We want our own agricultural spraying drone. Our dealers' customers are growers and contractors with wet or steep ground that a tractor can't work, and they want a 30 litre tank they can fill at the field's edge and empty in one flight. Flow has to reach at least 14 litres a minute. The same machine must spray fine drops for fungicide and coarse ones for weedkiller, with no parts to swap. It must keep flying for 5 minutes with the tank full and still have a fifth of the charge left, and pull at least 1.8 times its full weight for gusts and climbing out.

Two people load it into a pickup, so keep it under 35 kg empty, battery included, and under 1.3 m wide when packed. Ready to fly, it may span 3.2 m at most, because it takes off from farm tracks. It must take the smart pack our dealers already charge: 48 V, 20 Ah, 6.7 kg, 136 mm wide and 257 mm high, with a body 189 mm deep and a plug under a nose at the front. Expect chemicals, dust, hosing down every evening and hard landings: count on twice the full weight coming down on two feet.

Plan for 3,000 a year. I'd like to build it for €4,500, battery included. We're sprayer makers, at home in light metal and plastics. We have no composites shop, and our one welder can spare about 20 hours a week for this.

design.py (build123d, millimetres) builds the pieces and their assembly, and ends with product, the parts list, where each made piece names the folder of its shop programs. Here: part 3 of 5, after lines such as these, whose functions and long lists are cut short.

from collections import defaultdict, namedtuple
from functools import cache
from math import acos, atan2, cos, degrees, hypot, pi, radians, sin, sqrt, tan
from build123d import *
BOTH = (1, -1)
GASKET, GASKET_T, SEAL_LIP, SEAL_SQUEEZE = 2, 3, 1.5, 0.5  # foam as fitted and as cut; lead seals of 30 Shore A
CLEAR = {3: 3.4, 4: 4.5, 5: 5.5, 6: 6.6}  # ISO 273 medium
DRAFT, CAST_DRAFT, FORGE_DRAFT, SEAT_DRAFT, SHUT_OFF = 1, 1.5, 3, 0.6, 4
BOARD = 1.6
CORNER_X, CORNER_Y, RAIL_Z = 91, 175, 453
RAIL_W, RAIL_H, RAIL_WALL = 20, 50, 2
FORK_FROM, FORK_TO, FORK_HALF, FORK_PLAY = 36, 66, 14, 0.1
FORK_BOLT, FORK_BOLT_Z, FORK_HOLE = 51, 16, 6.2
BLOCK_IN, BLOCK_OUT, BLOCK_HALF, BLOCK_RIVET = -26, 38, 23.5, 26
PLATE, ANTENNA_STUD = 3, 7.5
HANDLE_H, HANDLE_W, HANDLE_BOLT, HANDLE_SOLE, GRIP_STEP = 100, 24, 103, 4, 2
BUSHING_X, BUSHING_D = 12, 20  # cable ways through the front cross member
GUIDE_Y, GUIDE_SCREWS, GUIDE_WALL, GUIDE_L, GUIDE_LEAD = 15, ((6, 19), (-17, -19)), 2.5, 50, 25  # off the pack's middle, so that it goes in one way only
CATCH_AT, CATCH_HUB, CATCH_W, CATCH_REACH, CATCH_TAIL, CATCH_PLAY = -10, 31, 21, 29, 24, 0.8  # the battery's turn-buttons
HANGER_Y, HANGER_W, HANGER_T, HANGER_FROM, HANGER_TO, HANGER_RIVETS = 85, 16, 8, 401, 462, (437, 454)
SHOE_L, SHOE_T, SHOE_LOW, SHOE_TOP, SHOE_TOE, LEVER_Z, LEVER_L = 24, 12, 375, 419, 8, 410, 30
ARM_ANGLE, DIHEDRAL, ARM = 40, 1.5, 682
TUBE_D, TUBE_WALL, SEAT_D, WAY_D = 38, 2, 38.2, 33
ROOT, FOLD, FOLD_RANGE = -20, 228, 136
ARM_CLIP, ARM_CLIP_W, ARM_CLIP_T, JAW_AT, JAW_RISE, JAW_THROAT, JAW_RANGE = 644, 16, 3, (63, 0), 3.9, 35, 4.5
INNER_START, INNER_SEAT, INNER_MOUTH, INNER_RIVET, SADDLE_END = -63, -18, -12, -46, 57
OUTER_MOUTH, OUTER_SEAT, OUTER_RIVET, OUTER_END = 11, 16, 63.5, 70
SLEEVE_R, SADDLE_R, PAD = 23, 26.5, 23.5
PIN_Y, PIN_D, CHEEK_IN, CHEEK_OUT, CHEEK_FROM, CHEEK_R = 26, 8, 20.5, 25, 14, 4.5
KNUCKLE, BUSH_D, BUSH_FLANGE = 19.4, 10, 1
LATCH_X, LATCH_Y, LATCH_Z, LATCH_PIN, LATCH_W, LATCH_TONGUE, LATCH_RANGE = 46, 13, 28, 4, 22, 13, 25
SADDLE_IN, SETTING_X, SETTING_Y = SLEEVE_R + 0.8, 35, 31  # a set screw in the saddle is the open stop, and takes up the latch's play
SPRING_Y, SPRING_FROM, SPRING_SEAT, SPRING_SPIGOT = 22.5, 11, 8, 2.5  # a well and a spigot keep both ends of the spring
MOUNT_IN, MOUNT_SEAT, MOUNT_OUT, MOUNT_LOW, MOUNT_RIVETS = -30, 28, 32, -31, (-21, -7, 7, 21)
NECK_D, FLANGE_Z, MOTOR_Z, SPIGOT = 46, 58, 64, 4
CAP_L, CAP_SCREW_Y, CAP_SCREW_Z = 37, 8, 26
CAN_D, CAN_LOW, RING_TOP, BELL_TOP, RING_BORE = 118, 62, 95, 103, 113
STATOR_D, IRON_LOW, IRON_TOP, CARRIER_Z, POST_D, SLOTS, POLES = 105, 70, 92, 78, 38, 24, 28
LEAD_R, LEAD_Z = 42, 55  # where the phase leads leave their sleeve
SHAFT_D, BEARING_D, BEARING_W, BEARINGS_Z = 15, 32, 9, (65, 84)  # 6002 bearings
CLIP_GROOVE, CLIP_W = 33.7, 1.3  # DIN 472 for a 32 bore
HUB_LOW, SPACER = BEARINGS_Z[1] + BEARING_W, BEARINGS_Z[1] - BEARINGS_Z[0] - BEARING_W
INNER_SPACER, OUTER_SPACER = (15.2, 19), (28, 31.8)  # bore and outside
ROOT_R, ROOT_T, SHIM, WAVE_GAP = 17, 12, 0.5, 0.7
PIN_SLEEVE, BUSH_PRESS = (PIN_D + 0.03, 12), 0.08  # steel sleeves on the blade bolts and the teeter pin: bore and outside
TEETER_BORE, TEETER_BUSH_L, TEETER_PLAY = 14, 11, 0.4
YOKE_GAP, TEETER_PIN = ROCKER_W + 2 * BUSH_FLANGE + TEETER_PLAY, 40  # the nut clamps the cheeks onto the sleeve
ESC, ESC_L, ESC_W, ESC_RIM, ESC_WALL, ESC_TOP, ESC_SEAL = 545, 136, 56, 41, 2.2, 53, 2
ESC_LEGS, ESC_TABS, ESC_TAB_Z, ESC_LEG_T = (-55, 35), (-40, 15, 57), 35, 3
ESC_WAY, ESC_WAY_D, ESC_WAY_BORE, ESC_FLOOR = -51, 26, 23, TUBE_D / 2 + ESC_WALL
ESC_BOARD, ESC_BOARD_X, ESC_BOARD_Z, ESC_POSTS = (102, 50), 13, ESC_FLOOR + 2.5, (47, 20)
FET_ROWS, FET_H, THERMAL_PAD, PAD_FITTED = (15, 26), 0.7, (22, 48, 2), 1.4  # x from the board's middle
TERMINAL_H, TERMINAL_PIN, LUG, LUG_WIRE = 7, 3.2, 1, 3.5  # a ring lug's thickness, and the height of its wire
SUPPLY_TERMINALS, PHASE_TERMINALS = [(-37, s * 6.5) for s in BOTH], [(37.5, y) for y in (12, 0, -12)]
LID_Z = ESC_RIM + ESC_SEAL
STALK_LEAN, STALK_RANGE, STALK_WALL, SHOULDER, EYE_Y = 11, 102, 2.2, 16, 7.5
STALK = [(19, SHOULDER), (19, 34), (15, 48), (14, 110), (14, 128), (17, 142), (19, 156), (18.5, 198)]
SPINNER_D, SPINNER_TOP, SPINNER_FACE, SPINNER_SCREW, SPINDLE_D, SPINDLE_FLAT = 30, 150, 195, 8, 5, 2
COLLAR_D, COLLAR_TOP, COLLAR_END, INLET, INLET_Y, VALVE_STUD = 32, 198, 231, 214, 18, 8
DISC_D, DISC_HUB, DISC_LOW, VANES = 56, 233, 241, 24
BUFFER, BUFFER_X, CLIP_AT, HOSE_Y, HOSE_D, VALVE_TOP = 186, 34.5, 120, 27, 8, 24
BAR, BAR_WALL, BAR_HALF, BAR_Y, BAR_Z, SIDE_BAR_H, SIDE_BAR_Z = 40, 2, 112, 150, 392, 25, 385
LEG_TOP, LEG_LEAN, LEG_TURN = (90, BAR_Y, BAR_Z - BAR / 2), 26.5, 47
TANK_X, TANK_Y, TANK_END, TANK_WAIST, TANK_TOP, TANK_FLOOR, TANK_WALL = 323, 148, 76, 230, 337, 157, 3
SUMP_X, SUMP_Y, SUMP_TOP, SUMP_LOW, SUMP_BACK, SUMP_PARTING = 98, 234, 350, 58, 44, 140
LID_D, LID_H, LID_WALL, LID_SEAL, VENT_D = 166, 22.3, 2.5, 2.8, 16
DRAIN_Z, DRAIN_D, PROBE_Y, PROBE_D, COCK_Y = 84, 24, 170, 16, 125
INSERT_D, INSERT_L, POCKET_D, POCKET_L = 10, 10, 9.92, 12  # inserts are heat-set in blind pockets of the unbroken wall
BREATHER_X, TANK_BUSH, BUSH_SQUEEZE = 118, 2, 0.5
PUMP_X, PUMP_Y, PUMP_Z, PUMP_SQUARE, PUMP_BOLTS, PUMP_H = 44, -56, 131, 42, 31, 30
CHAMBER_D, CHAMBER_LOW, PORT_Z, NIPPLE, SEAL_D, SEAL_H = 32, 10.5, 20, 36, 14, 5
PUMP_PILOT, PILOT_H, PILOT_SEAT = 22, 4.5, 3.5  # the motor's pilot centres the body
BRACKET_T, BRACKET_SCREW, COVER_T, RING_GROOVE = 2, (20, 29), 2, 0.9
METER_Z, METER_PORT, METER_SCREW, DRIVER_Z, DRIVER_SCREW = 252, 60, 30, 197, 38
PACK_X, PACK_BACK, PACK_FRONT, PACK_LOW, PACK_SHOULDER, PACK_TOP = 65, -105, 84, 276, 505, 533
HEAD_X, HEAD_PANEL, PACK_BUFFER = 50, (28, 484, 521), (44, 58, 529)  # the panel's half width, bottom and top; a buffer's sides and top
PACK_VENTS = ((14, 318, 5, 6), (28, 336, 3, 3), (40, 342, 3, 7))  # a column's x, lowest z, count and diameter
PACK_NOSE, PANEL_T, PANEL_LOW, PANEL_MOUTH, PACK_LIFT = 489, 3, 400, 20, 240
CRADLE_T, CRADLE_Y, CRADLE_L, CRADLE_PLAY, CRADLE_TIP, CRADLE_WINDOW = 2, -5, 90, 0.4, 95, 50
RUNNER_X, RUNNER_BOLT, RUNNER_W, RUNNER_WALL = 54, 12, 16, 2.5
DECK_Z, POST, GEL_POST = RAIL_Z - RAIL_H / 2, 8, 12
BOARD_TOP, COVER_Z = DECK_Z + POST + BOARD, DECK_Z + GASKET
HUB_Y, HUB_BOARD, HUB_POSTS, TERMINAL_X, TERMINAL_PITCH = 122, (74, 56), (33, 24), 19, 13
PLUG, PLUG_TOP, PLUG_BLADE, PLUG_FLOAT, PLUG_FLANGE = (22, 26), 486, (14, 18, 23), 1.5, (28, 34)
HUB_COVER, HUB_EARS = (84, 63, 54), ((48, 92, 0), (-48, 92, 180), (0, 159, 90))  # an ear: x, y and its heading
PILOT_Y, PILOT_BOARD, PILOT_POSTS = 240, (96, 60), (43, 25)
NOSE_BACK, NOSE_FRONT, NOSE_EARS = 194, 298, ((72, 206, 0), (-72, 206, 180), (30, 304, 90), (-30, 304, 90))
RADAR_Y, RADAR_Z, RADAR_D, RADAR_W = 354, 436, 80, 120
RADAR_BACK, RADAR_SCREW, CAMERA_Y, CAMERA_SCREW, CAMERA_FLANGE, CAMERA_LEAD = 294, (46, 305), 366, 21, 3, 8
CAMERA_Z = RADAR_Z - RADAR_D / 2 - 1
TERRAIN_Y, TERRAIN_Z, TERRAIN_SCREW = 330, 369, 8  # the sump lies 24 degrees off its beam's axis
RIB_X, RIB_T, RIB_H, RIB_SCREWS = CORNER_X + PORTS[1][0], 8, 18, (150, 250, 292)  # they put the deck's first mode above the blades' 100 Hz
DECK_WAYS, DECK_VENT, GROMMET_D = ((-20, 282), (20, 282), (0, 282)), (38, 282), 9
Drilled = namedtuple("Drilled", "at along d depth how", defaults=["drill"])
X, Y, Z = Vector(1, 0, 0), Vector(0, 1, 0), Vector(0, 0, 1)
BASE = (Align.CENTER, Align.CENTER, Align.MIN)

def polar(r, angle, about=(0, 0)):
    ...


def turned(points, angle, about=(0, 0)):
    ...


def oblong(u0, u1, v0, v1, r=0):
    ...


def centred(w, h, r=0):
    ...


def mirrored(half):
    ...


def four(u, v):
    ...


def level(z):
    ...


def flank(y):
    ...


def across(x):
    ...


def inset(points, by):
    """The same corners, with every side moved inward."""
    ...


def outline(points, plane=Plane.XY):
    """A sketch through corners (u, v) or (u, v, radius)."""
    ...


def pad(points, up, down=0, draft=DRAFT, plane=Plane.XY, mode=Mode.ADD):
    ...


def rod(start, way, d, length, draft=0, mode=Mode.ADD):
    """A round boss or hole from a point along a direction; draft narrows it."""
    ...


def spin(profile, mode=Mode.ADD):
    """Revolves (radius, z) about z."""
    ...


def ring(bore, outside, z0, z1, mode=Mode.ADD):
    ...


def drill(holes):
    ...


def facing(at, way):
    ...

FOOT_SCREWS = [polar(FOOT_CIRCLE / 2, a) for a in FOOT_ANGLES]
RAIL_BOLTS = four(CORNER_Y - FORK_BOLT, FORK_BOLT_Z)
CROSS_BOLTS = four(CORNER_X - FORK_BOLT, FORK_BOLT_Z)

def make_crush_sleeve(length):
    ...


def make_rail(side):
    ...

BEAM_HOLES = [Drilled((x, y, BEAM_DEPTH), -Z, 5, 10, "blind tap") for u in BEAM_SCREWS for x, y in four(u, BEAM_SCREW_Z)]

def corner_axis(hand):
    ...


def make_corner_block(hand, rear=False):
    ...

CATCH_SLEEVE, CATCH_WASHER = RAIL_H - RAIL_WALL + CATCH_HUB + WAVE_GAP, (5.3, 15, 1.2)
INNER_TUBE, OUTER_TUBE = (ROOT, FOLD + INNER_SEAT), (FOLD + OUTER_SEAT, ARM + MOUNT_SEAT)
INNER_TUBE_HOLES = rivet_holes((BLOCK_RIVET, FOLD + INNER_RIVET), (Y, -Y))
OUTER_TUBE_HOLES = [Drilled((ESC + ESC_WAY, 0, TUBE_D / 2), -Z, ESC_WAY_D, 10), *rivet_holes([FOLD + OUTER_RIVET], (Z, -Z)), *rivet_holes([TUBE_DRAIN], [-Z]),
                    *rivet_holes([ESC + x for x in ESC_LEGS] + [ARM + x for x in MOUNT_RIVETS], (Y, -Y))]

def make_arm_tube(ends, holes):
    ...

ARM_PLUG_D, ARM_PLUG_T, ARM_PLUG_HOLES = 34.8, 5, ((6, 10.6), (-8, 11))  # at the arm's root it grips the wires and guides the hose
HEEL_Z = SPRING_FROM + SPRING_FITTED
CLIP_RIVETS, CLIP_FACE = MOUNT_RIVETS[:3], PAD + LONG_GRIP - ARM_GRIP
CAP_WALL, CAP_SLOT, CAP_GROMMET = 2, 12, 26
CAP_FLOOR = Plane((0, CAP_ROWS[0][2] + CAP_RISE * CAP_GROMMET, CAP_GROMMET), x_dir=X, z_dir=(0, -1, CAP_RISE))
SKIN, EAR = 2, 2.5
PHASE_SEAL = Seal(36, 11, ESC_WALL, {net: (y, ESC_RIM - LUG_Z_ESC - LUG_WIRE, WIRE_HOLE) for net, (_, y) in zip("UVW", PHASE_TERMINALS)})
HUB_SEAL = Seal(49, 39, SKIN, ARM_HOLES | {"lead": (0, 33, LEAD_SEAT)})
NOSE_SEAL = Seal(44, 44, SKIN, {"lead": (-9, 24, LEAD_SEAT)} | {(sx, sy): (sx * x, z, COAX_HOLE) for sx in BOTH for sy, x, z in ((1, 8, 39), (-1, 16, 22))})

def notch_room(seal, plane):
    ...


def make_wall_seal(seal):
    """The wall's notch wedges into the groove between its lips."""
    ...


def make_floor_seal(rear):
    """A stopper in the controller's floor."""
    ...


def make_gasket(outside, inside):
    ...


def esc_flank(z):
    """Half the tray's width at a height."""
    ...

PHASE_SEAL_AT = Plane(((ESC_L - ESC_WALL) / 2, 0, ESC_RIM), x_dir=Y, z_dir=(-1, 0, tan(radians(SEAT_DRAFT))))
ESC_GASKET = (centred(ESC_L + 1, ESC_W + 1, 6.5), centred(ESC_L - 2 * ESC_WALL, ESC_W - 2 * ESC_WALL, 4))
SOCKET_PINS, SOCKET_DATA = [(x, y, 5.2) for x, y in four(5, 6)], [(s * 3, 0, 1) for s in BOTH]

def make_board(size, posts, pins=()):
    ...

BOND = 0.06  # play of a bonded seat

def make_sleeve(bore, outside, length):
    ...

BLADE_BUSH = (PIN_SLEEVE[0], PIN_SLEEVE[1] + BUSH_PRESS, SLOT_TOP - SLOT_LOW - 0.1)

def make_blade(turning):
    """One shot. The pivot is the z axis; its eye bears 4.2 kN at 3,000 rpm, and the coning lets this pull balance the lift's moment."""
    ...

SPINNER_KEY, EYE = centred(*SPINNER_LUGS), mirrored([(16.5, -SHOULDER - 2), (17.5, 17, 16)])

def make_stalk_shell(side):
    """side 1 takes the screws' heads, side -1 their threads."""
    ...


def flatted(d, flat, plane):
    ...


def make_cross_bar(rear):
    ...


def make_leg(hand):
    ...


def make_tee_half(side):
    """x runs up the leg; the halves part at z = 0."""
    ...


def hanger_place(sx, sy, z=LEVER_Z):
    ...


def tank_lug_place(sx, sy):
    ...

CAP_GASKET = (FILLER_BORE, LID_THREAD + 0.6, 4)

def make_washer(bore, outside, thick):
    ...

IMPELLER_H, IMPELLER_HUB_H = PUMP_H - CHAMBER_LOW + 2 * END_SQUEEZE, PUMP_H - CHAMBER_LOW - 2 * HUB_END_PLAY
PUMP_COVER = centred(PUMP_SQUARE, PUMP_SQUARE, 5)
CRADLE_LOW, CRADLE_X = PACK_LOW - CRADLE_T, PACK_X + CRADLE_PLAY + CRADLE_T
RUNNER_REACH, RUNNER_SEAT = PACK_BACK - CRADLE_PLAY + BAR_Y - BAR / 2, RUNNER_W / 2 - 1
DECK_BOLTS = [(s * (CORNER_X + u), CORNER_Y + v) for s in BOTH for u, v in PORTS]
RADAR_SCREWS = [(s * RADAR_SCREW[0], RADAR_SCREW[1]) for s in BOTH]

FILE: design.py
def ears(places):
    """Each stands on a foot, which sets the gasket's squeeze."""
    for x, y, heading in places:
        pad(turned(oblong(-12, 4.5, -4, 4, 2), heading, (x, y)), EAR)
        rod((x, y, 0), -Z, 7, GASKET, DRAFT)
        rod((x, y, -GASKET), Z, CLEAR[3], GASKET + EAR, mode=Mode.SUBTRACT)


HUB_PLAN = turned(centred(*HUB_COVER[:2], 4), 0, (0, HUB_Y))
HUB_SEAL_AT = {s: Plane((s * (HUB_COVER[0] - SKIN) / 2, HUB_Y, 0), x_dir=Y * s, z_dir=(s, 0, tan(radians(DRAFT)))) for s in BOTH}
HUB_GASKET, SOCKET_GASKET = (inset(HUB_PLAN, -1), inset(HUB_PLAN, SKIN + 1)), (centred(*PLUG_FLANGE, 4), centred(*PLUG, 2))


def hub_body(wall):
    with BuildPart() as body:
        pad(inset(HUB_PLAN, wall), HUB_COVER[2] - wall)
        fillet(body.edges().group_by(Axis.Z)[-1], 2.8 - wall)
    return body.part


def hub_notches():
    return [notch_room(HUB_SEAL, HUB_SEAL_AT[s]) for s in BOTH]


def make_hub_cover():
    """Shut all round: a seal fills the notch in each side, and the battery's socket the hole in its roof"""
    with BuildPart() as cover:
        add(hub_body(0))
        ears(HUB_EARS)
        add([hub_body(SKIN), *hub_notches()], mode=Mode.SUBTRACT)
        pad(turned(centred(PLUG[0] + 2, PLUG[1] + 2, 3), 0, (0, HUB_Y)), 5, plane=level(HUB_COVER[2] - 4), mode=Mode.SUBTRACT)
    return cover.part


NOSE = [(0, 64, 54, NOSE_FRONT, 14), (22, 62, 51, 295, 14), (46, 58, 46, 280, 14), (66, 52, 42, 250, 14)]  # z, half widths behind and in front, front, corner
NOSE_PLAN = mirrored([(NOSE[0][1], NOSE_BACK, 7), NOSE[0][2:]])
NOSE_GASKET = (inset(NOSE_PLAN, -1), inset(NOSE_PLAN, SKIN + 1))
NOSE_SEAL_AT = Plane((0, NOSE_BACK + SKIN / 2, 0), x_dir=X, z_dir=(0, -1, tan(radians(SHUT_OFF))))


def nose_body(wall):
    with BuildPart() as body:
        loft([outline(mirrored([(back - wall, NOSE_BACK + wall + z * tan(radians(SHUT_OFF)), 7 - wall), (front - wall, y - wall * (1 + z / 200), r - wall)]), level(z - wall * z / NOSE[-1][0]))
              for z, back, front, y, r in NOSE])
        fillet(body.edges().group_by(Axis.Z)[-1], 5 - wall)
    return body.part


def nose_notch():
    return notch_room(NOSE_SEAL, NOSE_SEAL_AT)


def make_nose_cover():
    with BuildPart() as cover:
        add(nose_body(0))
        ears(NOSE_EARS)
        pad(oblong(-46, -34, NOSE_BACK - 1, NOSE_BACK + 1), SKIN, draft=SEAT_DRAFT)  # a tab for the gate
        add(nose_body(SKIN), mode=Mode.SUBTRACT)
        add(nose_notch(), mode=Mode.SUBTRACT)
    return cover.part


# Standard parts and bought units

HEADS = {"ISO7380": {3: (5.7, 1.65, 2), 4: (7.6, 2.2, 2.5), 5: (9.5, 2.75, 3), 6: (10.5, 3.3, 4)},
         "ISO4762": {3: (5.5, 3, 2.5), 5: (8.5, 5, 4), 6: (10, 6, 5)}, "TAPPING": {2.9: (5.5, 2.4, 2), 3.5: (6.6, 2.9, 2.5)}}  # across, high, key
NUTS = {4: (7, 3.2, 5), 5: (8, 4.7, 6.2), 6: (10, 5.2, 7), 8: (13, 4, 4)}  # ISO 10511, and ISO 4035 for M8: across flats, hexagon, high


def key_socket(key, top, depth):
    extrude(outline([polar(key / sqrt(3), 60 * k) for k in range(6)], level(top)), -depth, mode=Mode.SUBTRACT)


def make_screw(standard, d, length):
    head, high, key = HEADS[standard][d]
    crown = [(head / 2, high - 0.3), (head / 2 - 0.3, high)] if standard == "ISO4762" else [(head * 0.44, high * 0.6), (head * 0.28, high)]
    with BuildPart() as screw:
        spin([(0, -length), (d * 0.39, -length), (d / 2, 0.12 * d - length), (d / 2, 0), (head / 2, 0), *crown, (0, high)])
        key_socket(key, high, high * 0.55)
    return screw.part


def make_shoulder_screw(length):
    """ISO 7379: 8 f9 shoulder, M6 thread."""
    with BuildPart() as screw:
        spin([(0, -length - 11), (2.5, -length - 11), (3, -length - 10.5), (3, -length), (PIN_D / 2 - 0.02, -length), (PIN_D / 2 - 0.02, 0), (6.5, 0), (6.5, 5.1), (6.1, 5.5), (0, 5.5)])
        key_socket(4, 5.5, 3.3)
    return screw.part


def make_set_screw(d, length):
    with BuildPart() as screw:
        spin([(0, -length), (0.4 * d, -length), (d / 2, 0.1 * d - length), (d / 2, 0), (0, 0)])
        key_socket(d / 2, 0, d / 2)
    return screw.part


def make_clamping_lever():
    """Its handle lifts off a spline, and is set to point along x."""
    with BuildPart() as lever:
        spin([(0, -SHOE_T), (2.4, -SHOE_T), (3, 0.6 - SHOE_T), (3, 0), (5.5, 0), (5.5, 1.5), (6.8, 1.5), (6.5, 10, 2), (0, 10)])
        loft([outline(oblong(-w, w, low, top, 2), across(x)) for x, w, low, top in ((3, 4.5, 2.5, 9), (LEVER_L, 3.5, 3, 8))])
    return lever.part


def make_rivet(grip):
    """4 mm, as set."""
    head = [(2, 0), (3.5, 0), (2.6, 1.5), (1, 2.4), (0, 2.4)]
    return make_round(head + [(r, -grip - z) for r, z in head[::-1]])


def make_nut(d):
    flats, hexagon, high = NUTS[d]
    with BuildPart() as nut:
        with BuildSketch():
            RegularPolygon(flats / 2, 6, major_radius=False)
        extrude(amount=hexagon)
        Cylinder(flats * 0.46, high, align=BASE)
        Hole(d / 2)
    return nut.part


def make_round(profile):
    with BuildPart() as unit:
        spin(profile)
    return unit.part


def make_circlip():
    with BuildPart() as clip:
        ring(28, CLIP_GROOVE, 0, 1.2)
        extrude(outline(oblong(0, 20, -5, 5)), 2, mode=Mode.SUBTRACT)
    return clip.part


def make_standoff():
    with BuildPart() as standoff:
        with BuildSketch():
            RegularPolygon(2.75, 6, major_radius=False)
        extrude(amount=POST)
        rod((0, 0, 0), -Z, 3, PLATE)
        rod((0, 0, POST), -Z, 3, 6, mode=Mode.SUBTRACT)
    return standoff.part


def make_gel_mount():
    with BuildPart() as mount:
        spin([(0, -PLATE), (1.5, -PLATE), (1.5, 0), (3.5, 0), (3.5, 1), (2.8, 3.5), (3.5, 6), (3.5, GEL_POST), (0, GEL_POST)])
        rod((0, 0, GEL_POST), -Z, 3, 5.5, mode=Mode.SUBTRACT)
    return mount.part


def grommet(wall, bore, hole=GROMMET_D, barb=1.5):
    lip = hole / 2 + 1.5
    return [(bore / 2, -1.2), (hole / 2 + barb - 0.5, -1.2), (hole / 2 + barb, 0), (hole / 2, 0), (hole / 2, wall), (lip, wall), (lip - 0.5, wall + 1.2), (bore / 2, wall + 1.2)]


def tank_bush(d):
    """The fitting spreads its small barb behind the wall."""
    return grommet(TANK_WALL, d - 2 * BUSH_SQUEEZE, d + 2 * TANK_BUSH, 0.8)


def barbed(d, flange):
    """A fitting's neck in its bush, from the barb to the flange."""
    return [(d / 2 + 0.5, -TANK_WALL - 1.2), (d / 2, -TANK_WALL - 1.2), (d / 2, 1.2), (flange, 1.2)]


def flanged(bore, outside, length, flange):
    return [(bore / 2, -length), (outside / 2 - 0.3, -length), (outside / 2, 0.8 - length), (outside / 2, 0), (flange / 2, 0), (flange / 2, BUSH_FLANGE),
            (bore / 2 + 0.3, BUSH_FLANGE), (bore / 2, BUSH_FLANGE - 0.3)]


def antenna(*body):
    return [(0, -ANTENNA_STUD), (4, -ANTENNA_STUD), (4, 0), *body, (0, body[-1][1])]


BUSH, TEETER_BUSH = flanged(PIN_D + 0.02, BUSH_D + 0.04, 11, 13), flanged(PIN_SLEEVE[1] + 0.05, TEETER_BORE + 0.04, TEETER_BUSH_L, 20)
BUSHING = [(8.5, -RAIL_W - 1.5), (BUSHING_D / 2 - 0.3, -RAIL_W - 1.5), (BUSHING_D / 2 + 0.5, -RAIL_W), (BUSHING_D / 2, -RAIL_W), (BUSHING_D / 2, 0),
           (11.5, 0), (11.5, 1.5), (8.5, 1.5, 1)]

VENT = [(2, -8), (VENT_D / 2 - 1, -8), (VENT_D / 2 + 0.6, -LID_WALL), (VENT_D / 2, -LID_WALL), (VENT_D / 2, 0), (28, 0), (27, 5, 2), (8, 8, 3), (2, 8)]
PROBE = [(0, SUMP_LOW + 24 - SUMP_TOP), (5, SUMP_LOW + 24 - SUMP_TOP), (5, -12), *barbed(PROBE_D, 15), (15, 12, 2), (0, 12)]
BREATHER = [(2, -12), (6.5, -12), *barbed(PROBE_D, 11), (11, 6, 2), (2, 6)]  # lets the air out of the hump as the tank fills
RTK_ANTENNA, RADIO_ANTENNA = antenna((14, 0), (13, 64), (10.5, 66), (10, 99, 2)), antenna((14, 0), (13, 16), (9, 19), (8.5, 46, 2))
KNURLED_PIN = [(0, 0), (1.8, 0), (LATCH_PIN / 2, 0.6), (LATCH_PIN / 2, 19.5), (LATCH_PIN / 2 + 0.04, 20), (LATCH_PIN / 2 + 0.04, 23.4), (1.8, 24), (0, 24)]


def make_tank_insert():
    return make_round([(2.5, -INSERT_L), (INSERT_D / 2 - 0.5, -INSERT_L), (INSERT_D / 2, 2 - INSERT_L), (INSERT_D / 2, 0), (6, 0), (6, 1), (2.5, 1)])


def make_drain_cock():
    with BuildPart() as cock:
        spin([(5, -TANK_WALL - 3), (7, -TANK_WALL - 3), *barbed(PROBE_D, 11), (11, 4), (7, 4), (7, 10, 1), (0, 10), (0, 4), (5, 4)])
        extrude(outline(centred(26, 3, 1), level(5)), 5)
    return cock.part


def make_stator():
    """Laminations with their windings, on an aluminium carrier"""
    with BuildPart() as stator:
        spin([(POST_D / 2 + BOND / 2, CARRIER_Z), (23, CARRIER_Z), (23, 86), (36, 86), (36, IRON_LOW), (39, IRON_LOW), (39, IRON_TOP), (POST_D / 2 + BOND / 2, IRON_TOP)])
        with BuildSketch(level(IRON_LOW)):
            Circle(STATOR_D / 2)
            Circle(STATOR_D / 2 - 1.8, mode=Mode.SUBTRACT)
            with PolarLocations(STATOR_D / 2, SLOTS, 180 / SLOTS):
                Rectangle(6, 2.4, mode=Mode.SUBTRACT)
            with PolarLocations(45, SLOTS):
                Rectangle(13.5, 5)
        extrude(amount=IRON_TOP - IRON_LOW)
        coil = extrude(outline(oblong(-4.8, 4.8, IRON_LOW - 3.5, IRON_TOP + 3.5, 3.5), across(39.5)), 10.5, mode=Mode.PRIVATE)
        with PolarLocations(0, SLOTS):
            add(coil)
        extrude(outline(oblong(-LEAD_R - 3.2, -LEAD_R + 3.2, -8.5, 8.5, 2), level(LEAD_Z)), IRON_LOW - 1 - LEAD_Z)
    return stator.part


def make_magnets():
    with BuildPart() as magnets:
        ring(STATOR_D + 1.2, RING_BORE - BOND, IRON_LOW, IRON_TOP)
        with PolarLocations(STATOR_D / 2, POLES):
            Box(6, 1.6, 200, mode=Mode.SUBTRACT)
    return magnets.part


def make_slab(w, d, h, r=1):
    with BuildPart() as slab:
        extrude(outline(centred(w, d, r)), h)
    return slab.part


def make_spinner_case():
    with BuildPart() as case:
        ring(0, SPINNER_D, -SPINNER_FACE, -SPINNER_TOP)
        extrude(outline(inset(SPINNER_KEY, 0.05), level(-SPINNER_TOP)), -6)
        ring(0, SPINDLE_D + 0.1, -SPINNER_FACE, -SPINNER_TOP - 6, Mode.SUBTRACT)
        for s in BOTH:
            rod((s * SPINNER_SCREW, 0, -SPINNER_FACE), Z, 3, 6, mode=Mode.SUBTRACT)
    return case.part


def make_spinner_rotor():
    with BuildPart() as rotor:
        ring(0, SPINDLE_D, -DISC_HUB, -SPINNER_TOP - 6.1)
        extrude(flatted(SPINDLE_D, SPINDLE_FLAT, level(-DISC_HUB)), DISC_HUB - DISC_LOW + 0.5)
        rod((0, 0, 0.5 - DISC_LOW), -Z, 4, 6.5)
    return rotor.part


def make_drip_valve():
    """An elbow that swivels on a sealed M8 x 1 stud along -y, and an 8 mm push-in socket on top."""
    reach = HOSE_Y - INLET_Y
    with BuildPart() as valve:
        rod((0, 0, 0), -Y, 8, VALVE_STUD)
        rod((0, 0, 0), Y, 11.6, reach + 9)
        extrude(outline([polar(12 / sqrt(3), 60 * k) for k in range(6)], flank(0)), -1.8)
        rod((0, reach, -8), Z, 14, VALVE_TOP + 8)
        rod((0, -VALVE_STUD, 0), Y, 5.5, reach + VALVE_STUD, mode=Mode.SUBTRACT)
        rod((0, reach, -3), Z, 6, VALVE_TOP + 3, mode=Mode.SUBTRACT)
    return valve.part


def make_hose_clip():
    with BuildPart() as clip:
        with BuildSketch():
            Circle(15.5)
            with Locations((0, 19)):
                Rectangle(4, 10)
            with Locations((0, HOSE_Y)):
                Circle(HOSE_D / 2 + 2)
                Circle(HOSE_D / 2, mode=Mode.SUBTRACT)
            Circle(STALK[3][0], mode=Mode.SUBTRACT)
            with Locations((0, -14)):
                Rectangle(24, 14, mode=Mode.SUBTRACT)
        extrude(amount=5, both=True)
    return clip.part


def make_bar_plug():
    spigot = BAR - 2 * BAR_WALL + 0.08
    with BuildPart() as plug:
        extrude(outline(centred(BAR, BAR, 2)), 3, taper=15)
        extrude(outline(centred(spigot, spigot, 2)), -12)
        extrude(outline(centred(BAR - 7, BAR - 7, 1)), -12, mode=Mode.SUBTRACT)
    return plug.part


def make_pump_motor():
    """z = 0 is its face, with the 22 mm pilot and the four M3 on a 31 mm square of NEMA 17."""
    with BuildPart() as case:
        extrude(outline(PUMP_COVER), -10)
        spin([(0, PILOT_H), (PUMP_PILOT / 2 - 0.5, PILOT_H), (PUMP_PILOT / 2, PILOT_H - 0.5), (PUMP_PILOT / 2, -10), (20, -10), (20, -42, 3), (0, -42)])
        rod((0, 0, PILOT_H), -Z, SPINDLE_D + 0.1, 34 + PILOT_H, mode=Mode.SUBTRACT)
        for x, y in four(PUMP_BOLTS / 2, PUMP_BOLTS / 2):
            rod((x, y, 0), -Z, 3, 10, mode=Mode.SUBTRACT)
    return case.part


def make_pump_rotor():
    with BuildPart() as rotor:
        ring(0, SPINDLE_D, -33.9, BRACKET_T + CHAMBER_LOW)
        extrude(flatted(SPINDLE_D, SPINDLE_FLAT, level(BRACKET_T + CHAMBER_LOW)), IMPELLER_HUB_H - 1)
    return rotor.part


STRAINER_PORT, STRAINER_OUT, STRAINER_RISE = 8, 26, 37
STRAINER_AT = Plane((0, SUMP_BACK, DRAIN_Z), x_dir=X, z_dir=-Y).location


def strainer_tail(side):
    return Vector(*polar(1, 90 - side * (90 - STRAINER_RISE)), 0)


def make_strainer():
    """Its basket lies inside the tank, along -z."""
    with BuildPart() as strainer:
        spin([(0, -60), (11, -60, 2), (11, -8), *barbed(DRAIN_D, 14), (14, 15, 2), (0, 15)])
        for s in BOTH:
            rod(strainer_tail(s) * STRAINER_OUT + Z * STRAINER_PORT, -strainer_tail(s), 8.4, STRAINER_OUT - 12)
            rod(strainer_tail(s) * STRAINER_OUT + Z * STRAINER_PORT, -strainer_tail(s), 6, STRAINER_OUT - 6, mode=Mode.SUBTRACT)
        ring(0, 19, -58, 12.5, Mode.SUBTRACT)
        with Locations(*[(0, 0, -z) for z in range(14, 56, 5)]):
            Box(12, 30, 2, mode=Mode.SUBTRACT)
    return strainer.part


METER_OUT, METER_REACH = 14, 22


def make_flow_meter():
    """z stands off the tank's back, y is up."""
    with BuildPart() as meter:
        extrude(outline(centred(2 * METER_PORT + 16, 20, 4)), 22)
        for s in BOTH:
            rod((s * METER_PORT, -METER_REACH, METER_OUT), Y, 11, 2 * METER_REACH)
            rod((s * METER_PORT, -METER_REACH, METER_OUT), Y, 6, 2 * METER_REACH, mode=Mode.SUBTRACT)
            with Locations((s * METER_SCREW, 0, 22)):
                CounterBoreHole(CLEAR[6] / 2, 6, 19)
    return meter.part


DRIVER_W, DRIVER_H, DRIVER_FROM, DRIVER_TO, DRIVER_DROP, DRIVER_PLUG, DRIVER_PORT = 70, 48, 10, 36, 2, 22, 24
DRIVER_TOP, DRIVER_LOW = DRIVER_H / 2 - DRIVER_DROP, -DRIVER_H / 2 - DRIVER_DROP
DRIVER_GLANDS, GLAND_Z = {16: 2, 0: 8, -16: 2}, 31  # x and height
PLUG_DROP, PLUG_TAIL = 32, 16


def make_pump_driver():
    """A finned case on a foot; its ribbed lid has six screws, a capped service socket and a cover over the fuse."""
    with BuildPart() as case:
        extrude(outline(centred(DRIVER_W, DRIVER_H, 6), level(DRIVER_FROM)), DRIVER_TO - DRIVER_FROM)
        chamfer(case.edges().group_by(Axis.Z)[-1], 1)
        with BuildSketch(level(DRIVER_TO - 5)):  # the lid's seam
            Rectangle(DRIVER_W + 2, DRIVER_H + 2)
            RectangleRounded(DRIVER_W - 2, DRIVER_H - 2, 5, mode=Mode.SUBTRACT)
        extrude(amount=0.8, mode=Mode.SUBTRACT)
        with Locations(*[(0, s * y, DRIVER_FROM) for s in BOTH for y in (10, 16)]):
            Box(DRIVER_W + 5, 2, DRIVER_TO - DRIVER_FROM - 7, align=BASE)
        with Locations(*[(s * x, 0, DRIVER_FROM) for s in BOTH for x in (8, 28)]):
            Box(2, DRIVER_H + 5, 4, align=BASE)
        with Locations((0, 0, DRIVER_TO)):
            with GridLocations(1, 15, 1, 3):
                Box(DRIVER_W - 4, 2, 2.5, align=BASE)
            with Locations(*[(s * x, 0) for s in BOTH for x in (14, 24)]):
                Box(2, DRIVER_H - 4, 2.5, align=BASE)
            with GridLocations(48, 15, 2, 3):
                Cylinder(5, 4, align=BASE)
            with Locations((0, -11)):
                add(make_slab(22, 18, 3.5, 3))
        for x, y in (*four(24, 15), (24, 0), (-24, 0)):
            rod((x, y, DRIVER_TO + 4), -Z, 7, 2, mode=Mode.SUBTRACT)
            rod((x, y, DRIVER_TO + 2), Z, 5.5, 1.8, 20)
        rod((0, 11, DRIVER_TO), Z, 17, 4)
        extrude(outline([polar(7.5, 60 * k, (0, 11)) for k in range(6)], level(DRIVER_TO + 4)), 5)
        rod((DRIVER_W / 2 - 1, 10, GLAND_Z), X, 9, 17, 8)  # breather
    with BuildPart() as driver:
        extrude(outline(centred(2 * DRIVER_SCREW + 14, 16, 7)), 3)
        extrude(outline(centred(50, 30, 3)), DRIVER_FROM)
        with Locations((0, -DRIVER_DROP)):
            add(case.part)
        for x, high in DRIVER_GLANDS.items():
            rod((x, DRIVER_TOP - 2, GLAND_Z), Y, 8.5, high + 2, 4)
        for s in BOTH:
            rod((s * DRIVER_SCREW, 0, 0), Z, CLEAR[6], 3, mode=Mode.SUBTRACT)
            rod((s * DRIVER_SCREW, 0, 3), Z, 11, DRIVER_TO + 3, mode=Mode.SUBTRACT)
            rod((s * DRIVER_PLUG, DRIVER_LOW, DRIVER_PORT), Y, 12, 10, mode=Mode.SUBTRACT)
    return driver.part


def make_pump_plug():
    """Angled: its lead leaves along x."""
    with BuildPart() as plug:
        spin([(0, -8), (6, -8), (6, 0), (9.5, 0), (9.5, 13, 1.5), (6, 15), (6, PLUG_DROP + 6, 3), (0, PLUG_DROP + 6)])
        rod((0, 0, PLUG_DROP), X, 9, PLUG_TAIL, 4)
    return plug.part


def make_battery_socket():
    """Its contacts float in a funnel mouth, so it neither places nor carries the pack."""
    top = PLUG_TOP - BOARD_TOP
    mouth = inset(centred(*PLUG_BLADE[:2], 1), -PLUG_FLOAT)
    with BuildPart() as socket:
        extrude(outline(centred(*PLUG, 2)), top)
        extrude(outline(SOCKET_GASKET[0], level(COVER_Z + HUB_COVER[2] - SKIN - GASKET - BOARD_TOP)), -2.5)
        extrude(outline(mouth, level(top)), -PLUG_BLADE[2], mode=Mode.SUBTRACT)
        pad(mouth, 3, draft=-25, plane=level(top - 3), mode=Mode.SUBTRACT)
    return socket.part


def make_terminal():
    with BuildPart() as terminal:
        Box(9, 9, TERMINAL_H, align=BASE)
        rod((0, 0, 0.5), Z, 4, TERMINAL_H, mode=Mode.SUBTRACT)
    return terminal.part


def make_battery():
    """Its nose carries the blade plug, with two contacts for CAN; z = 0 is its underside."""
    shoulder, top, nose, low = (z - PACK_LOW for z in (PACK_SHOULDER, PACK_TOP, PACK_NOSE, PANEL_LOW))
    with BuildPart() as pack:
        extrude(outline(oblong(-PACK_X, PACK_X, PACK_BACK, PACK_FRONT, 10)), shoulder)
        chamfer(pack.edges().group_by(Axis.Z)[0], 6)
        head = extrude(outline(mirrored([(HEAD_X + 4, shoulder), (HEAD_X, top, 7)]), flank(PACK_BACK)), PACK_BACK - PACK_FRONT + 2, mode=Mode.PRIVATE)
        add(head.chamfer(2.5, None, [edge for edge in head.faces().filter_by(Axis.Y).edges() if edge.center().Z > shoulder + 1]))
        extrude(outline(oblong(-22, 22, 60, HUB_Y + 26, 6), level(nose)), 26)
        with Locations((0, HUB_Y, nose - PLUG_BLADE[2])):
            add(make_slab(*PLUG_BLADE))
        for s, end_y in ((1, PACK_FRONT - 10), (-1, PACK_BACK + 10)):  # raised side panels leave a slot with a V mouth for each guide
            edge = GUIDE_Y + s * (GUIDE_L / 2 + 0.2)
            panel = [(edge, shoulder), (edge, low + PANEL_MOUTH / tan(radians(GUIDE_LEAD))), (edge + s * PANEL_MOUTH, low), (end_y, low), (end_y, shoulder)]
            extrude(outline(panel, Plane.YZ), PACK_X + PANEL_T, both=True)
        extrude(outline(oblong(-40, 40, -70, 50, 8), level(top)), -45, mode=Mode.SUBTRACT)  # the hand closes round a bar over this well
        extrude(outline([(-62, top + 1), (-50, shoulder + 8, 8), (30, shoulder + 8, 8), (42, top + 1)], Plane.YZ), PACK_X, both=True, mode=Mode.SUBTRACT)
        extrude(outline(oblong(-12, 12, top - 12, top + 2, 5), flank(-78)), -136)
        for s in BOTH:  # ribbed buffers on the head's corners
            for y in (PACK_BACK - 2, PACK_FRONT - 28):
                inner, outer, high = PACK_BUFFER
                extrude(outline([(s * (inner + 4), shoulder - 2, 2), (s * outer, shoulder - 2, 2), (s * outer, high - PACK_LOW, 6), (s * inner, high - PACK_LOW, 2)], flank(y)), -24)
                with Locations(*[(s * outer, y + k, shoulder + 10) for k in (6, 12, 18)]):
                    Box(3, 2, 14, mode=Mode.SUBTRACT)
        half, sill, lintel = HEAD_PANEL[0], HEAD_PANEL[1] - PACK_LOW, HEAD_PANEL[2] - PACK_LOW
        pad(mirrored([(half, sill, 4), (half + 3, lintel, 4)]), 0, 5, 20, flank(PACK_BACK), Mode.SUBTRACT)  # the power button and four charge lamps lie in this recess
        rod((0, PACK_BACK + 5, sill + 13), -Y, 14, 2.5, 10)
        with Locations(*[(x, PACK_BACK + 5, lintel - 9) for x in (-15, -5, 5, 15)]):
            Box(7, 2, 3)
        with BuildSketch(flank(PACK_BACK)):  # cooling vents and the case's seams
            for x, z, count, d in PACK_VENTS:
                with Locations(*[(s * x, z - PACK_LOW + 12.5 * k) for s in BOTH for k in range(count)]):
                    Circle(d / 2)
            Rectangle(1.2, sill - 5, align=(Align.CENTER, Align.MIN))
            with Locations((0, sill - 5)):
                Rectangle(2 * PACK_X, 1.2)
        extrude(amount=-4, mode=Mode.SUBTRACT)
    return pack.part


RADAR_TAPS = [*(Drilled((x, y - RADAR_Y, DECK_Z - PLATE - RADAR_Z), -Z, 4, 9) for x, y in RADAR_SCREWS),
              *(Drilled((s * CAMERA_SCREW, CAMERA_Y - RADAR_Y, CAMERA_Z - RADAR_Z), Z, 3, 6) for s in BOTH)]


def make_radar():
    """A drum about x, in which the antenna sweeps; its foot reaches back under the deck, and has a pad for the camera."""
    r, half, back, top, low = RADAR_D / 2, RADAR_W / 2, RADAR_BACK - RADAR_Y, DECK_Z - PLATE - RADAR_Z, CAMERA_Z - RADAR_Z
    with BuildPart() as radar:
        extrude(outline([(back, top), (0, top), (0, low + 2), (back, low + 2, 8)], Plane.YZ), half - 3, both=True)
        with Locations((0, back, top)):
            Box(2 * RADAR_SCREW[0] - 20, 60, 2, mode=Mode.SUBTRACT)  # it stands on a pad at each end
        revolve(outline(mirrored([(half, 0), (half, r, 5), (half - 12, r), (half - 12.5, r - 1), (half - 13, r)])), Axis.X)
        extrude(outline(turned(centred(2 * CAMERA_SCREW + 12, 24, 4), 0, (0, CAMERA_Y - RADAR_Y)), level(low)), 12)
        drill(RADAR_TAPS)
    return radar.part


def make_terrain_radar():
    half = RIB_X - RIB_T / 2
    with BuildPart() as radar:
        extrude(outline(centred(36, 20, 4), Plane.YZ), half, both=True)
        for x, y in four(half, TERRAIN_SCREW):
            rod((x, y, 0), X * -x, 4, 10, mode=Mode.SUBTRACT)
    return radar.part


def make_camera():
    with BuildPart() as camera:
        extrude(outline(centred(2 * CAMERA_SCREW + 10, 12, 4)), CAMERA_FLANGE)
        extrude(outline(oblong(-14, 14, 0, 28, 4), flank(10)), 18)
        rod((0, 10, 15), Y, 18, 9, 5)
        with Locations(*[(s * CAMERA_SCREW, 0) for s in BOTH]):
            Hole(CLEAR[3] / 2)
    return camera.part


# Pieces that share a function

def make_right_rail():
    return make_rail(1)


def make_left_rail():
    return make_rail(-1)


def make_rear_block_a():
    return make_corner_block(1, rear=True)


def make_rear_block_b():
    return make_corner_block(-1, rear=True)


def make_corner_block_a():
    return make_corner_block(1)


def make_corner_block_b():
    return make_corner_block(-1)


def make_distribution_board():
    return make_board(HUB_BOARD, HUB_POSTS, SOCKET_PINS + SOCKET_DATA + [(x, y - HUB_Y, TERMINAL_PIN) for x, y in TERMINALS])


def make_flight_board():
    return make_board(PILOT_BOARD, PILOT_POSTS)


def make_inner_tube():
    return make_arm_tube(INNER_TUBE, INNER_TUBE_HOLES)


def make_outer_tube():
    return make_arm_tube(OUTER_TUBE, OUTER_TUBE_HOLES)


def make_controller_board():
    return make_board(ESC_BOARD, ESC_POSTS, [(x, y, TERMINAL_PIN) for x, y in SUPPLY_TERMINALS + PHASE_TERMINALS])


def make_rotor_ring():
    return make_sleeve(RING_BORE, CAN_D, RING_TOP - CAN_LOW)


def make_inner_spacer():
    return make_sleeve(*INNER_SPACER, SPACER)


def make_outer_spacer():
    return make_sleeve(*OUTER_SPACER, SPACER)


def make_blade_bush():
    return make_sleeve(*BLADE_BUSH)


def make_teeter_sleeve():
    return make_sleeve(*PIN_SLEEVE, YOKE_GAP)


def make_blade_ccw():
    return make_blade(1)


def make_blade_cw():
    return make_blade(-1)


def make_stalk_shell_a():
    return make_stalk_shell(1)


def make_stalk_shell_b():
    return make_stalk_shell(-1)


def make_front_bar():
    return make_cross_bar(False)


def make_rear_bar():
    return make_cross_bar(True)


def make_leg_a():
    return make_leg(1)


def make_leg_b():
    return make_leg(-1)


def make_tee_half_a():
    return make_tee_half(1)


def make_tee_half_b():
    return make_tee_half(-1)


def make_rail_sleeve():
    return make_crush_sleeve(RAIL_H - RAIL_WALL)


def make_rear_bar_sleeve():
    return make_crush_sleeve(BAR - BAR_WALL)


def make_short_sleeve():
    return make_crush_sleeve(RAIL_W - RAIL_WALL)


def make_catch_sleeve():
    return make_crush_sleeve(CATCH_SLEEVE)


def make_front_floor_seal():
    return make_floor_seal(False)


def make_rear_floor_seal():
    return make_floor_seal(True)


def make_phase_seal():
    return make_wall_seal(PHASE_SEAL)


def make_hub_seal():
    return make_wall_seal(HUB_SEAL)


def make_nose_seal():
    return make_wall_seal(NOSE_SEAL)


def make_controller_gasket():
    return make_gasket(*ESC_GASKET)


def make_hub_gasket():
    return make_gasket(*HUB_GASKET)


def make_socket_gasket():
    return make_gasket(*SOCKET_GASKET)


def make_nose_gasket():
    return make_gasket(*NOSE_GASKET)


def make_cap_gasket():
    return make_washer(*CAP_GASKET)


# Where each copy stands, what it moves with, and the order of assembly

places, bodies = defaultdict(list), defaultdict(list, frame=[])
order, joins, joints, stops, springs, drives, limbs = [], [], [], [], [], [], []
FLIP = Rot(180, 0, 0)
JAWS, CATCHES_OPEN = (" upper jaw", " lower jaw"), {"left catch": 90, "right catch": 90}
Arm = namedtuple("Arm", "name sx sy blades teeter")
ARMS = [Arm("front left", -1, 1, 163, 8), Arm("front right", 1, 1, 270, 2), Arm("rear right", 1, -1, 20, 2), Arm("rear left", -1, -1, 17, 4)]


def arm_place(arm):
    return Pos(arm.sx * CORNER_X, arm.sy * CORNER_Y, RAIL_Z) * Rot(0, 0, 90 - 90 * arm.sy) * corner_axis(arm.sx * arm.sy)


def point(at, *p):
    return list((at * Pos(*p)).position)


def way(at, v):
    return list((at * Pos(Vector(v).normalized())).position - at.position)


def fit(steps, piece, at, come=Z, travel=60, body="frame", **joined):
    """Places the next copy of a piece; it comes in along a direction of its own, and is joined to the copies named."""
    places[piece].append(at)
    name = f"{piece}-{len(places[piece])}"
    bodies[body].append(name)
    steps.append({"put": [name], "from": way(at, come), "travel": travel})
    joins.extend([name, other, how] for how, others in joined.items() for other in ([others] if isinstance(others, str) else others))
    return name


def together(steps):
    steps[-2]["put"] += steps[-1]["put"]
    steps.pop()


def bring(steps, group, its_steps, come, travel=100):
    steps += [{"group": group, "steps": its_steps}, {"put": ["@" + group], "from": list(come), "travel": travel}]


def screw(steps, piece, at, p=(0, 0, 0), out=Z, body="frame"):
    return fit(steps, piece, at * facing(p, out), Z, float(piece.rpartition("x")[2]) + 2, body)


def rivet(steps, piece, at, p, out, body="frame"):
    fit(steps, piece, at * facing(p, out), Z, 12, body)


def bolt(steps, piece, at, p, out, grip, body="frame"):
    screw(steps, piece, at, p, out, body)
    fit(steps, "Nut " + piece.split()[-1][:2], at * facing(Vector(p) - out * grip, -out), Z, 12, body)


def hinge(name, on, moves, at, axis, **more):
    joints.append({"name": name, "type": "hinge", "on": on, "moves": moves, "at": list(at.position), "axis": way(at, axis), **more})


def guide_place(side):
    return Plane((side * (CORNER_X - RAIL_W / 2), GUIDE_Y, RAIL_Z), x_dir=Y * -side, z_dir=X * -side).location


def block_name(sx, sy):
    return f"{'Corner' if sy > 0 else 'Rear'} block {'AB'[sx != sy]}-1"


def fit_member(piece, at, sleeves, corners):
    """A member is bonded into the forks of its two corner blocks, so that the bolts cannot slip."""
    steps = []
    member = fit(steps, piece, at, glue=[block_name(*corner) for corner in corners])
    for place in sleeves:
        fit(steps, "Short sleeve", at * place, Z, RAIL_W)
    bring(order, piece.lower(), steps, Z, 60)
    return member


def fit_deck():
    steps = []
    fit(steps, "Deck", Pos(0, 0, DECK_Z - PLATE))
    for s in BOTH:
        fit(steps, "Deck rib", Pos(0, 0, DECK_Z - PLATE) * across(s * RIB_X - RIB_T / 2).location, -Y, 20)
        for y in RIB_SCREWS:
            screw(steps, "Screw M4x12", Pos(), (s * RIB_X, y, DECK_Z))
    bring(order, "deck", steps, -Z, 40)
    for x, y in DECK_BOLTS:
        piece, grip = ("Screw M4x30", PLATE + RIB_H) if abs(x) == RIB_X else ("Screw M4x12", PLATE)
        screw(order, piece, Pos(), (x, y, DECK_Z - grip), -Z)


def fit_frame():
    corners = {(sx, sy): Pos(sx * CORNER_X, sy * CORNER_Y, RAIL_Z) * Rot(0, 0, 90 - 90 * sy) for sx, sy in four(1, 1)}
    beam = Plane((0, -CORNER_Y - FORK_HALF, RAIL_Z), x_dir=-X, z_dir=Y).location
    fit(order, "Rear cross member", beam, glue=[block_name(s, -1) for s in BOTH])
    for s in BOTH:
        fit(order, block_name(s, -1)[:-2], corners[s, -1])
    for hole in BEAM_HOLES:
        screw(order, "Screw M5x12", beam, (*hole.at[:2], 2 * FORK_HALF))
    for s, rail in ((1, "Right rail"), (-1, "Left rail")):
        fit_member(rail, Pos(s * CORNER_X, 0, RAIL_Z), [facing((s * RAIL_W / 2, y, z), X * s) for y, z in RAIL_BOLTS], ((s, -1), (s, 1)))
        fit(order, block_name(s, 1)[:-2], corners[s, 1])
    member = fit_member("Front cross member", Pos(0, CORNER_Y, RAIL_Z), [facing((x, RAIL_W / 2, z), Y) for x, z in CROSS_BOLTS], ((1, 1), (-1, 1)))
    for (sx, sy), at in corners.items():
        for s in BOTH:
            bolt(order, "Screw M6x35", at, (sx * sy * FORK_HALF, -FORK_BOLT, s * FORK_BOLT_Z), X * (sx * sy), 2 * FORK_HALF)
            if sy > 0:
                bolt(order, "Screw M6x35", at, (-sx * FORK_BOLT, FORK_HALF, s * FORK_BOLT_Z), Y, 2 * FORK_HALF)
    for s in BOTH:
        fit(order, "Cable bushing", facing((s * BUSHING_X, CORNER_Y + RAIL_W / 2, RAIL_Z), Y), snap=member)
    for x, y in four(CORNER_X, HANDLE_BOLT):
        fit(order, "Rail sleeve", Pos(x, y, RAIL_Z + RAIL_H / 2))
    for s in BOTH:
        fit(order, "Catch sleeve", Pos(s * CORNER_X, CATCH_AT, RAIL_Z + RAIL_H / 2 + CATCH_HUB + WAVE_GAP))
        screw(order, "Cap screw M5x90", Pos(), (s * CORNER_X, CATCH_AT, DECK_Z), -Z)
        fit(order, "Handle", Plane((s * (CORNER_X - HANDLE_W / 2), 0, RAIL_Z + RAIL_H / 2), x_dir=Y * s, z_dir=X * s).location, Y)
    for x, y in four(CORNER_X, HANDLE_BOLT):
        fit(order, "Nut M5", Pos(x, y, RAIL_Z + RAIL_H / 2 + HANDLE_SOLE + 0.15), X * -x, 20)
        screw(order, "Screw M5x60", Pos(), (x, y, DECK_Z), -Z)
    fit_deck()
    for sx, sy in four(1, 1):
        fit(order, "Hanger", hanger_place(sx, sy) * Pos(HANGER_T / 2, 0, 0), X, 20)
        for z in HANGER_RIVETS:
            rivet(order, "Long rivet", hanger_place(sx, sy, z), (HANGER_T, 0, 0), X)
    for s in BOTH:
        fit(order, "Battery guide", guide_place(s), Z, 20)
        for u, v in GUIDE_SCREWS:
            screw(order, "Tapping screw 3.5x9.5", guide_place(s), (u, v, GUIDE_WALL))


def fit_lower_frame(lower):
    """Bars, sockets and the battery's stirrup are TIG welded."""
    bars = [fit(lower, "Front bar", Pos(0, BAR_Y, BAR_Z))]
    sides = [fit(lower, "Side bar", Pos(s * CORNER_X, 0, SIDE_BAR_Z) * Rot(0, 0, 90 - 90 * s), Y * -s, weld=bars[0]) for s in BOTH]
    bars.append(fit(lower, "Rear bar", Pos(0, -BAR_Y, BAR_Z), -Y, weld=sides))
    for sx, sy in four(1, 1):
        fit(lower, "Leg socket", leg_place(sx, sy), -Z, weld=bars[sy < 0])
    fit(lower, "Battery bracket", Pos(0, CRADLE_Y, CRADLE_LOW), -Z, weld=sides)
    for sx, sy in four(1, 1):
        fit(lower, "Bar plug", Pos(sx * BAR_HALF, sy * BAR_Y, BAR_Z) * Rot(0, 90 * sx, 0), press=bars[sy < 0])
    for s in BOTH:
        face = Pos(s * RUNNER_X, BAR / 2 - BAR_Y, BAR_Z)
        for k in BOTH:
            fit(lower, "Rear bar sleeve", face * facing((0, 0, k * RUNNER_BOLT), Y), Z, BAR)
        fit(lower, "Battery runner", face * Rot(0, 90 * s, 0) * Rot(SEAT_DRAFT, 0, 0) * Pos(0, -RUNNER_SEAT * tan(radians(SEAT_DRAFT)), -RUNNER_SEAT), X, 50)
        for k in BOTH:
            fit(lower, "Nut M5", face * Pos(0, RUNNER_WALL, k * RUNNER_BOLT) * Rot(-90, 0, 0), X * -s, 20)
            screw(lower, "Screw M5x50", face, (0, -BAR, k * RUNNER_BOLT), -Y)
    for sx, sy in four(1, 1):
        at = hanger_place(sx, sy, SIDE_BAR_Z)
        fit(lower, "Short sleeve", at * facing((0, 0, 0), X), Z, RAIL_W)
        fit(lower, "Tank lug", tank_lug_place(sx, sy), X)
        fit(lower, "Hanger shoe", hanger_place(sx, sy), X)
        bolt(lower, "Screw M5x40", at, (SHOE_T, 0, 0), X, RAIL_W + SHOE_T)


def leg_place(sx, sy):
    return Pos(sx * LEG_TOP[0], sy * LEG_TOP[1], LEG_TOP[2]) * Rot(0, 0, sy * (90 - sx * (90 - LEG_TURN))) * Rot(0, -LEG_LEAN, 0)


def plug_place(arm):
    return arm_place(arm) * across(BLOCK_IN + 0.5).location * Rot(0, 0, 90 + 90 * arm.sy)

def fit_fold(arm):
    """The inner tube, the fold with its latch, and the outer tube."""
    at, hand, body, outer = arm_place(arm), -arm.sx * arm.sy, arm.name + " arm", []
    block = block_name(arm.sx, arm.sy)
    fit(order, "Arm plug", plug_place(arm), Z, 80, press=block)
    tube = fit(order, "Inner tube", at, X, 80, glue=block)
    fold = at * Pos(FOLD, 0, 0) * Rot(90 - 90 * hand, 0, 0)
    inner = fit(order, "Inner fold", fold, X, 80, glue=tube)
    for s in BOTH:
        rivet(order, "Arm rivet", at, (BLOCK_RIVET, s * BLOCK_HALF, 0), Y * s)
        rivet(order, "Arm rivet", fold, (INNER_RIVET, s * PAD, 0), Y * s)
    setting = screw(order, "Set screw M6x8", fold, (SETTING_X, -SETTING_Y, 0), -Y)
    half = fit(outer, "Outer fold", fold, body=body)
    tube = fit(outer, "Outer tube", at, X, 80, body, glue=half)
    for s in BOTH:
        fit(outer, "Fold bush", fold * facing((0, PIN_Y, s * KNUCKLE), Z * s), Z, 20, body, press=half)
        rivet(outer, "Arm rivet", fold, (OUTER_RIVET, 0, s * PAD), Z * s, body)
    bring(order, body, outer, way(fold, (1, 1, 0)), 80)
    fit(order, "Fold pin", fold * Pos(0, PIN_Y, hand * CHEEK_OUT) * Rot(90 - 90 * hand, 0, 0), Z, 70)
    under = at * Pos(FOLD, hand * PIN_Y, -CHEEK_OUT) * FLIP
    fit(order, "Washer M6", under, Z, 15)
    fit(order, "Nut M6", under * Pos(0, 0, 1.6), Z, 15)
    lock = at * Pos(FOLD + LATCH_X, 0, 0) * Rot(0, 0, 90 - 90 * hand)
    spring = fit(order, "Latch spring", lock * Pos(0, SPRING_Y, SPRING_FROM), Z, 30, body)
    latch = fit(order, "Latch", lock, Z, 60, arm.name + " latch")
    fit(order, "Latch pin", lock * facing((-12 * hand, LATCH_Y, LATCH_Z), X * hand), Z, 30, body, press=half)
    springs.append({"copy": spring, "from": [body, point(lock, 0, SPRING_Y, SPRING_FROM)], "to": [arm.name + " latch", point(lock, 0, SPRING_Y, HEEL_Z)]})
    first = {arm.name + " latch": LATCH_RANGE, **FOLDED_FIRST[arm.name]}
    hinge(arm.name + " fold", "frame", body, fold * Pos(0, PIN_Y, 0), Z, range=[0, FOLD_RANGE], after=first, holds_by=[latch, inner])
    hinge(arm.name + " latch", body, arm.name + " latch", lock * Pos(0, LATCH_Y, LATCH_Z), -X, range=[0, LATCH_RANGE])
    stops.extend({"joint": arm.name + " fold", "at": end, "between": [half, stop]} for end, stop in ((0, setting), (FOLD_RANGE, inner)))
    stops.append({"joint": arm.name + " latch", "at": LATCH_RANGE, "between": [latch, half]})
    return tube


def fit_arm_clip(arm):
    at, body = arm_place(arm), arm.name + " arm"
    seat = at * Plane((ARM_CLIP, 0, JAW_RISE), x_dir=Y * arm.sx, z_dir=X).location
    clip = fit(order, "Arm clip", seat, X, 30, body)
    for x in CLIP_RIVETS:
        rivet(order, "Long rivet", at, (ARM + x, arm.sx * CLIP_FACE, 0), Y * arm.sx, body)
    for s, jaw in zip((arm.sx, -arm.sx), JAWS):
        (u0, v0), (u1, v1), root = turned([(-18, s * 11), (20, s * 26), (-17.4, s * 11)], 0, JAW_AT)
        limbs.append({"name": arm.name + jaw, "of": clip, "box": [[u0 - 3, min(v0, v1), -ARM_CLIP_W], [u1, max(v0, v1), ARM_CLIP_W]],
                      "at": point(seat, *root, 0), "axis": way(seat, Z * s), "range": [0, JAW_RANGE]})


def stowed(arm, out=0):
    """Blades side by side along the arm, and the stalk up."""
    heading = arm.sy * (90 - arm.sx * (90 - ARM_ANGLE))
    pose = {" rotor": (heading + 90 + arm.sx * out - arm.blades + 180) % 360 - 180, " teeter": -arm.teeter, " blade 1": 85, " blade 2": -85} | ({" stalk": STALK_RANGE} if arm.sy < 0 else {})
    return {arm.name + joint: value for joint, value in pose.items()}


FOLDED_FIRST = {arm.name: stowed(arm) for arm in ARMS}


def esc_board_place(arm):
    return arm_place(arm) * Pos(ESC + ESC_BOARD_X, 0, ESC_BOARD_Z)


def fit_esc(arm):
    at, seat, body, steps = arm_place(arm) * Pos(ESC, 0, 0), esc_board_place(arm), arm.name + " arm", []
    fit(order, "Controller tray", at, body=body)
    for x in ESC_LEGS:
        for s in BOTH:
            rivet(order, "Tray rivet", at, (x, s * (TUBE_D / 2 + ESC_LEG_T), 0), Y * s, body)
    board = fit(steps, "Controller board", seat, body=body)
    for x, y in SUPPLY_TERMINALS + PHASE_TERMINALS:
        lugs[arm].append(fit(steps, "Terminal", seat * Pos(x, y, BOARD), Z, 20, body, solder=board))
    bring(order, arm.name + " controller", steps, way(at, Z), 40)
    for x, y in four(*ESC_POSTS):
        screw(order, "Tapping screw 2.9x9.5", seat, (x, y, BOARD), body=body)


def gasket(steps, piece, seat, body="frame", **joined):
    fit(steps, piece, seat * Pos(0, 0, (GASKET - GASKET_T) / 2), Z, 80, body, **joined)


def floor_seal(arm):
    return "Front floor seal" if arm.sy > 0 else "Rear floor seal"


def close_arm(k, arm):
    """Once the leads are in: their seals and screws, the controller's lid, and the end cap."""
    at, seat, body, tray, steps = arm_place(arm) * Pos(ESC, 0, 0), esc_board_place(arm), arm.name + " arm", f"Controller tray-{k + 1}", []
    fit(order, floor_seal(arm), at * Pos(ESC_WAY, 0, ESC_FLOOR), Z, 30, body, press=tray)
    fit(order, "Phase seal", at * PHASE_SEAL_AT.location, -Y, 20, body)
    for x, y in SUPPLY_TERMINALS + PHASE_TERMINALS:
        screw(order, "Screw M4x6", seat, (x, y, BOARD + TERMINAL_H + LUG), body=body)
    lid = fit(steps, "Controller lid", at * Pos(0, 0, LID_Z), body=body)
    gasket(steps, "Controller gasket", at * Pos(0, 0, LID_Z) * FLIP, body, glue=lid)  # self-adhesive
    fit(steps, "Thermal pad", seat * Pos(sum(FET_ROWS) / 2, 0, BOARD + FET_H + PAD_FITTED) * FLIP, Z, 20, body, glue=lid)
    bring(order, arm.name + " lid", steps, way(at, Z), 40)
    for x in ESC_TABS:
        for s in BOTH:
            screw(order, "Screw M3x6", at, (x, s * esc_flank(ESC_TAB_Z), ESC_TAB_Z), Y * s, body)
    cap = cap_place(arm)
    if arm.sy < 0:
        fit(order, "Hose plug", cap * Pos(0, 0, -ARM_PLUG_T), Z, 20, body, press=f"Motor mount-{k + 1}")
    cover = fit(order, "End cap", cap, body=body)
    if arm.sy < 0:
        fit(order, "Hose grommet", cap * CAP_FLOOR.offset(-CAP_WALL).location, Z, 10, body, snap=cover)
    for s in BOTH:
        screw(order, "Screw M3x8", cap, (s * CAP_SCREW_Y, CAP_SCREW_Z, CAP_WALL), body=body)


def cap_place(arm):
    return arm_place(arm) * Plane((ARM + MOUNT_OUT, 0, 0), x_dir=Y, z_dir=X).location


def fit_motor(arm, tube):
    at, body, rotor, fixed, bell = arm_place(arm) * Pos(ARM, 0, 0), arm.name + " arm", arm.name + " rotor", [], []
    turning = at * Rot(0, 0, arm.blades - arm.sy * (90 - arm.sx * (90 - ARM_ANGLE)))
    fit(order, "Motor mount", at, X, 80, body, glue=tube)
    for x in MOUNT_RIVETS:
        for s in BOTH:
            if not (arm.sy < 0 and s == arm.sx and x in CLIP_RIVETS):
                rivet(order, "Arm rivet", at, (x, s * PAD, 0), Y * s, body)
    if arm.sy < 0:
        fit_arm_clip(arm)
    base = fit(fixed, "Motor base", at, body=body)
    for z in BEARINGS_Z[::-1]:
        fit(fixed, "Bearing outer ring", at * Pos(0, 0, z), -Z, 40, body, press=base)
        fit(fixed, "Bearing inner ring", at * Pos(0, 0, z), -Z, 40, rotor)
        together(fixed)
        if z == BEARINGS_Z[1]:
            fit(fixed, "Outer spacer", at * Pos(0, 0, z - SPACER), -Z, 40, body)
            fit(fixed, "Inner spacer", at * Pos(0, 0, z - SPACER), -Z, 40, rotor)
    fit(fixed, "Circlip", at * Pos(0, 0, BEARINGS_Z[0]) * FLIP, Z, 20, body)
    stator = fit(fixed, "Stator", at, Z, 40, body, glue=base)
    top = fit(bell, "Motor bell", turning, body=rotor)
    can = fit(bell, "Rotor ring", turning * Pos(0, 0, RING_TOP) * FLIP, Z, 20, rotor, glue=top)
    magnets = fit(bell, "Magnets", turning, -Z, 40, rotor, glue=can)
    fit(bell, "Motor shaft", turning, Z, 50, rotor, glue=top)
    bring(fixed, arm.name + " bell", bell, way(at, Z), 50)
    fit(fixed, "Shaft washer", at * Pos(0, 0, BEARINGS_Z[0]) * FLIP, Z, 20, rotor)
    screw(fixed, "Cap screw M6x12", at, (0, 0, BEARINGS_Z[0] - 1.6), -Z, rotor)
    bring(order, arm.name + " motor", fixed, way(at, Z), 40)
    for x, y in FOOT_SCREWS:
        screw(order, "Cap screw M6x16", at, (x, y, FLANGE_Z), -Z, body)
    hinge(rotor, body, rotor, at * Pos(0, 0, BEARINGS_Z[1]), Z)
    drives.append({"joint": rotor, "by": [stator, magnets], "rated": 8, "peak": 15, "speed": 3000 * 6, "brake": False})
    return turning
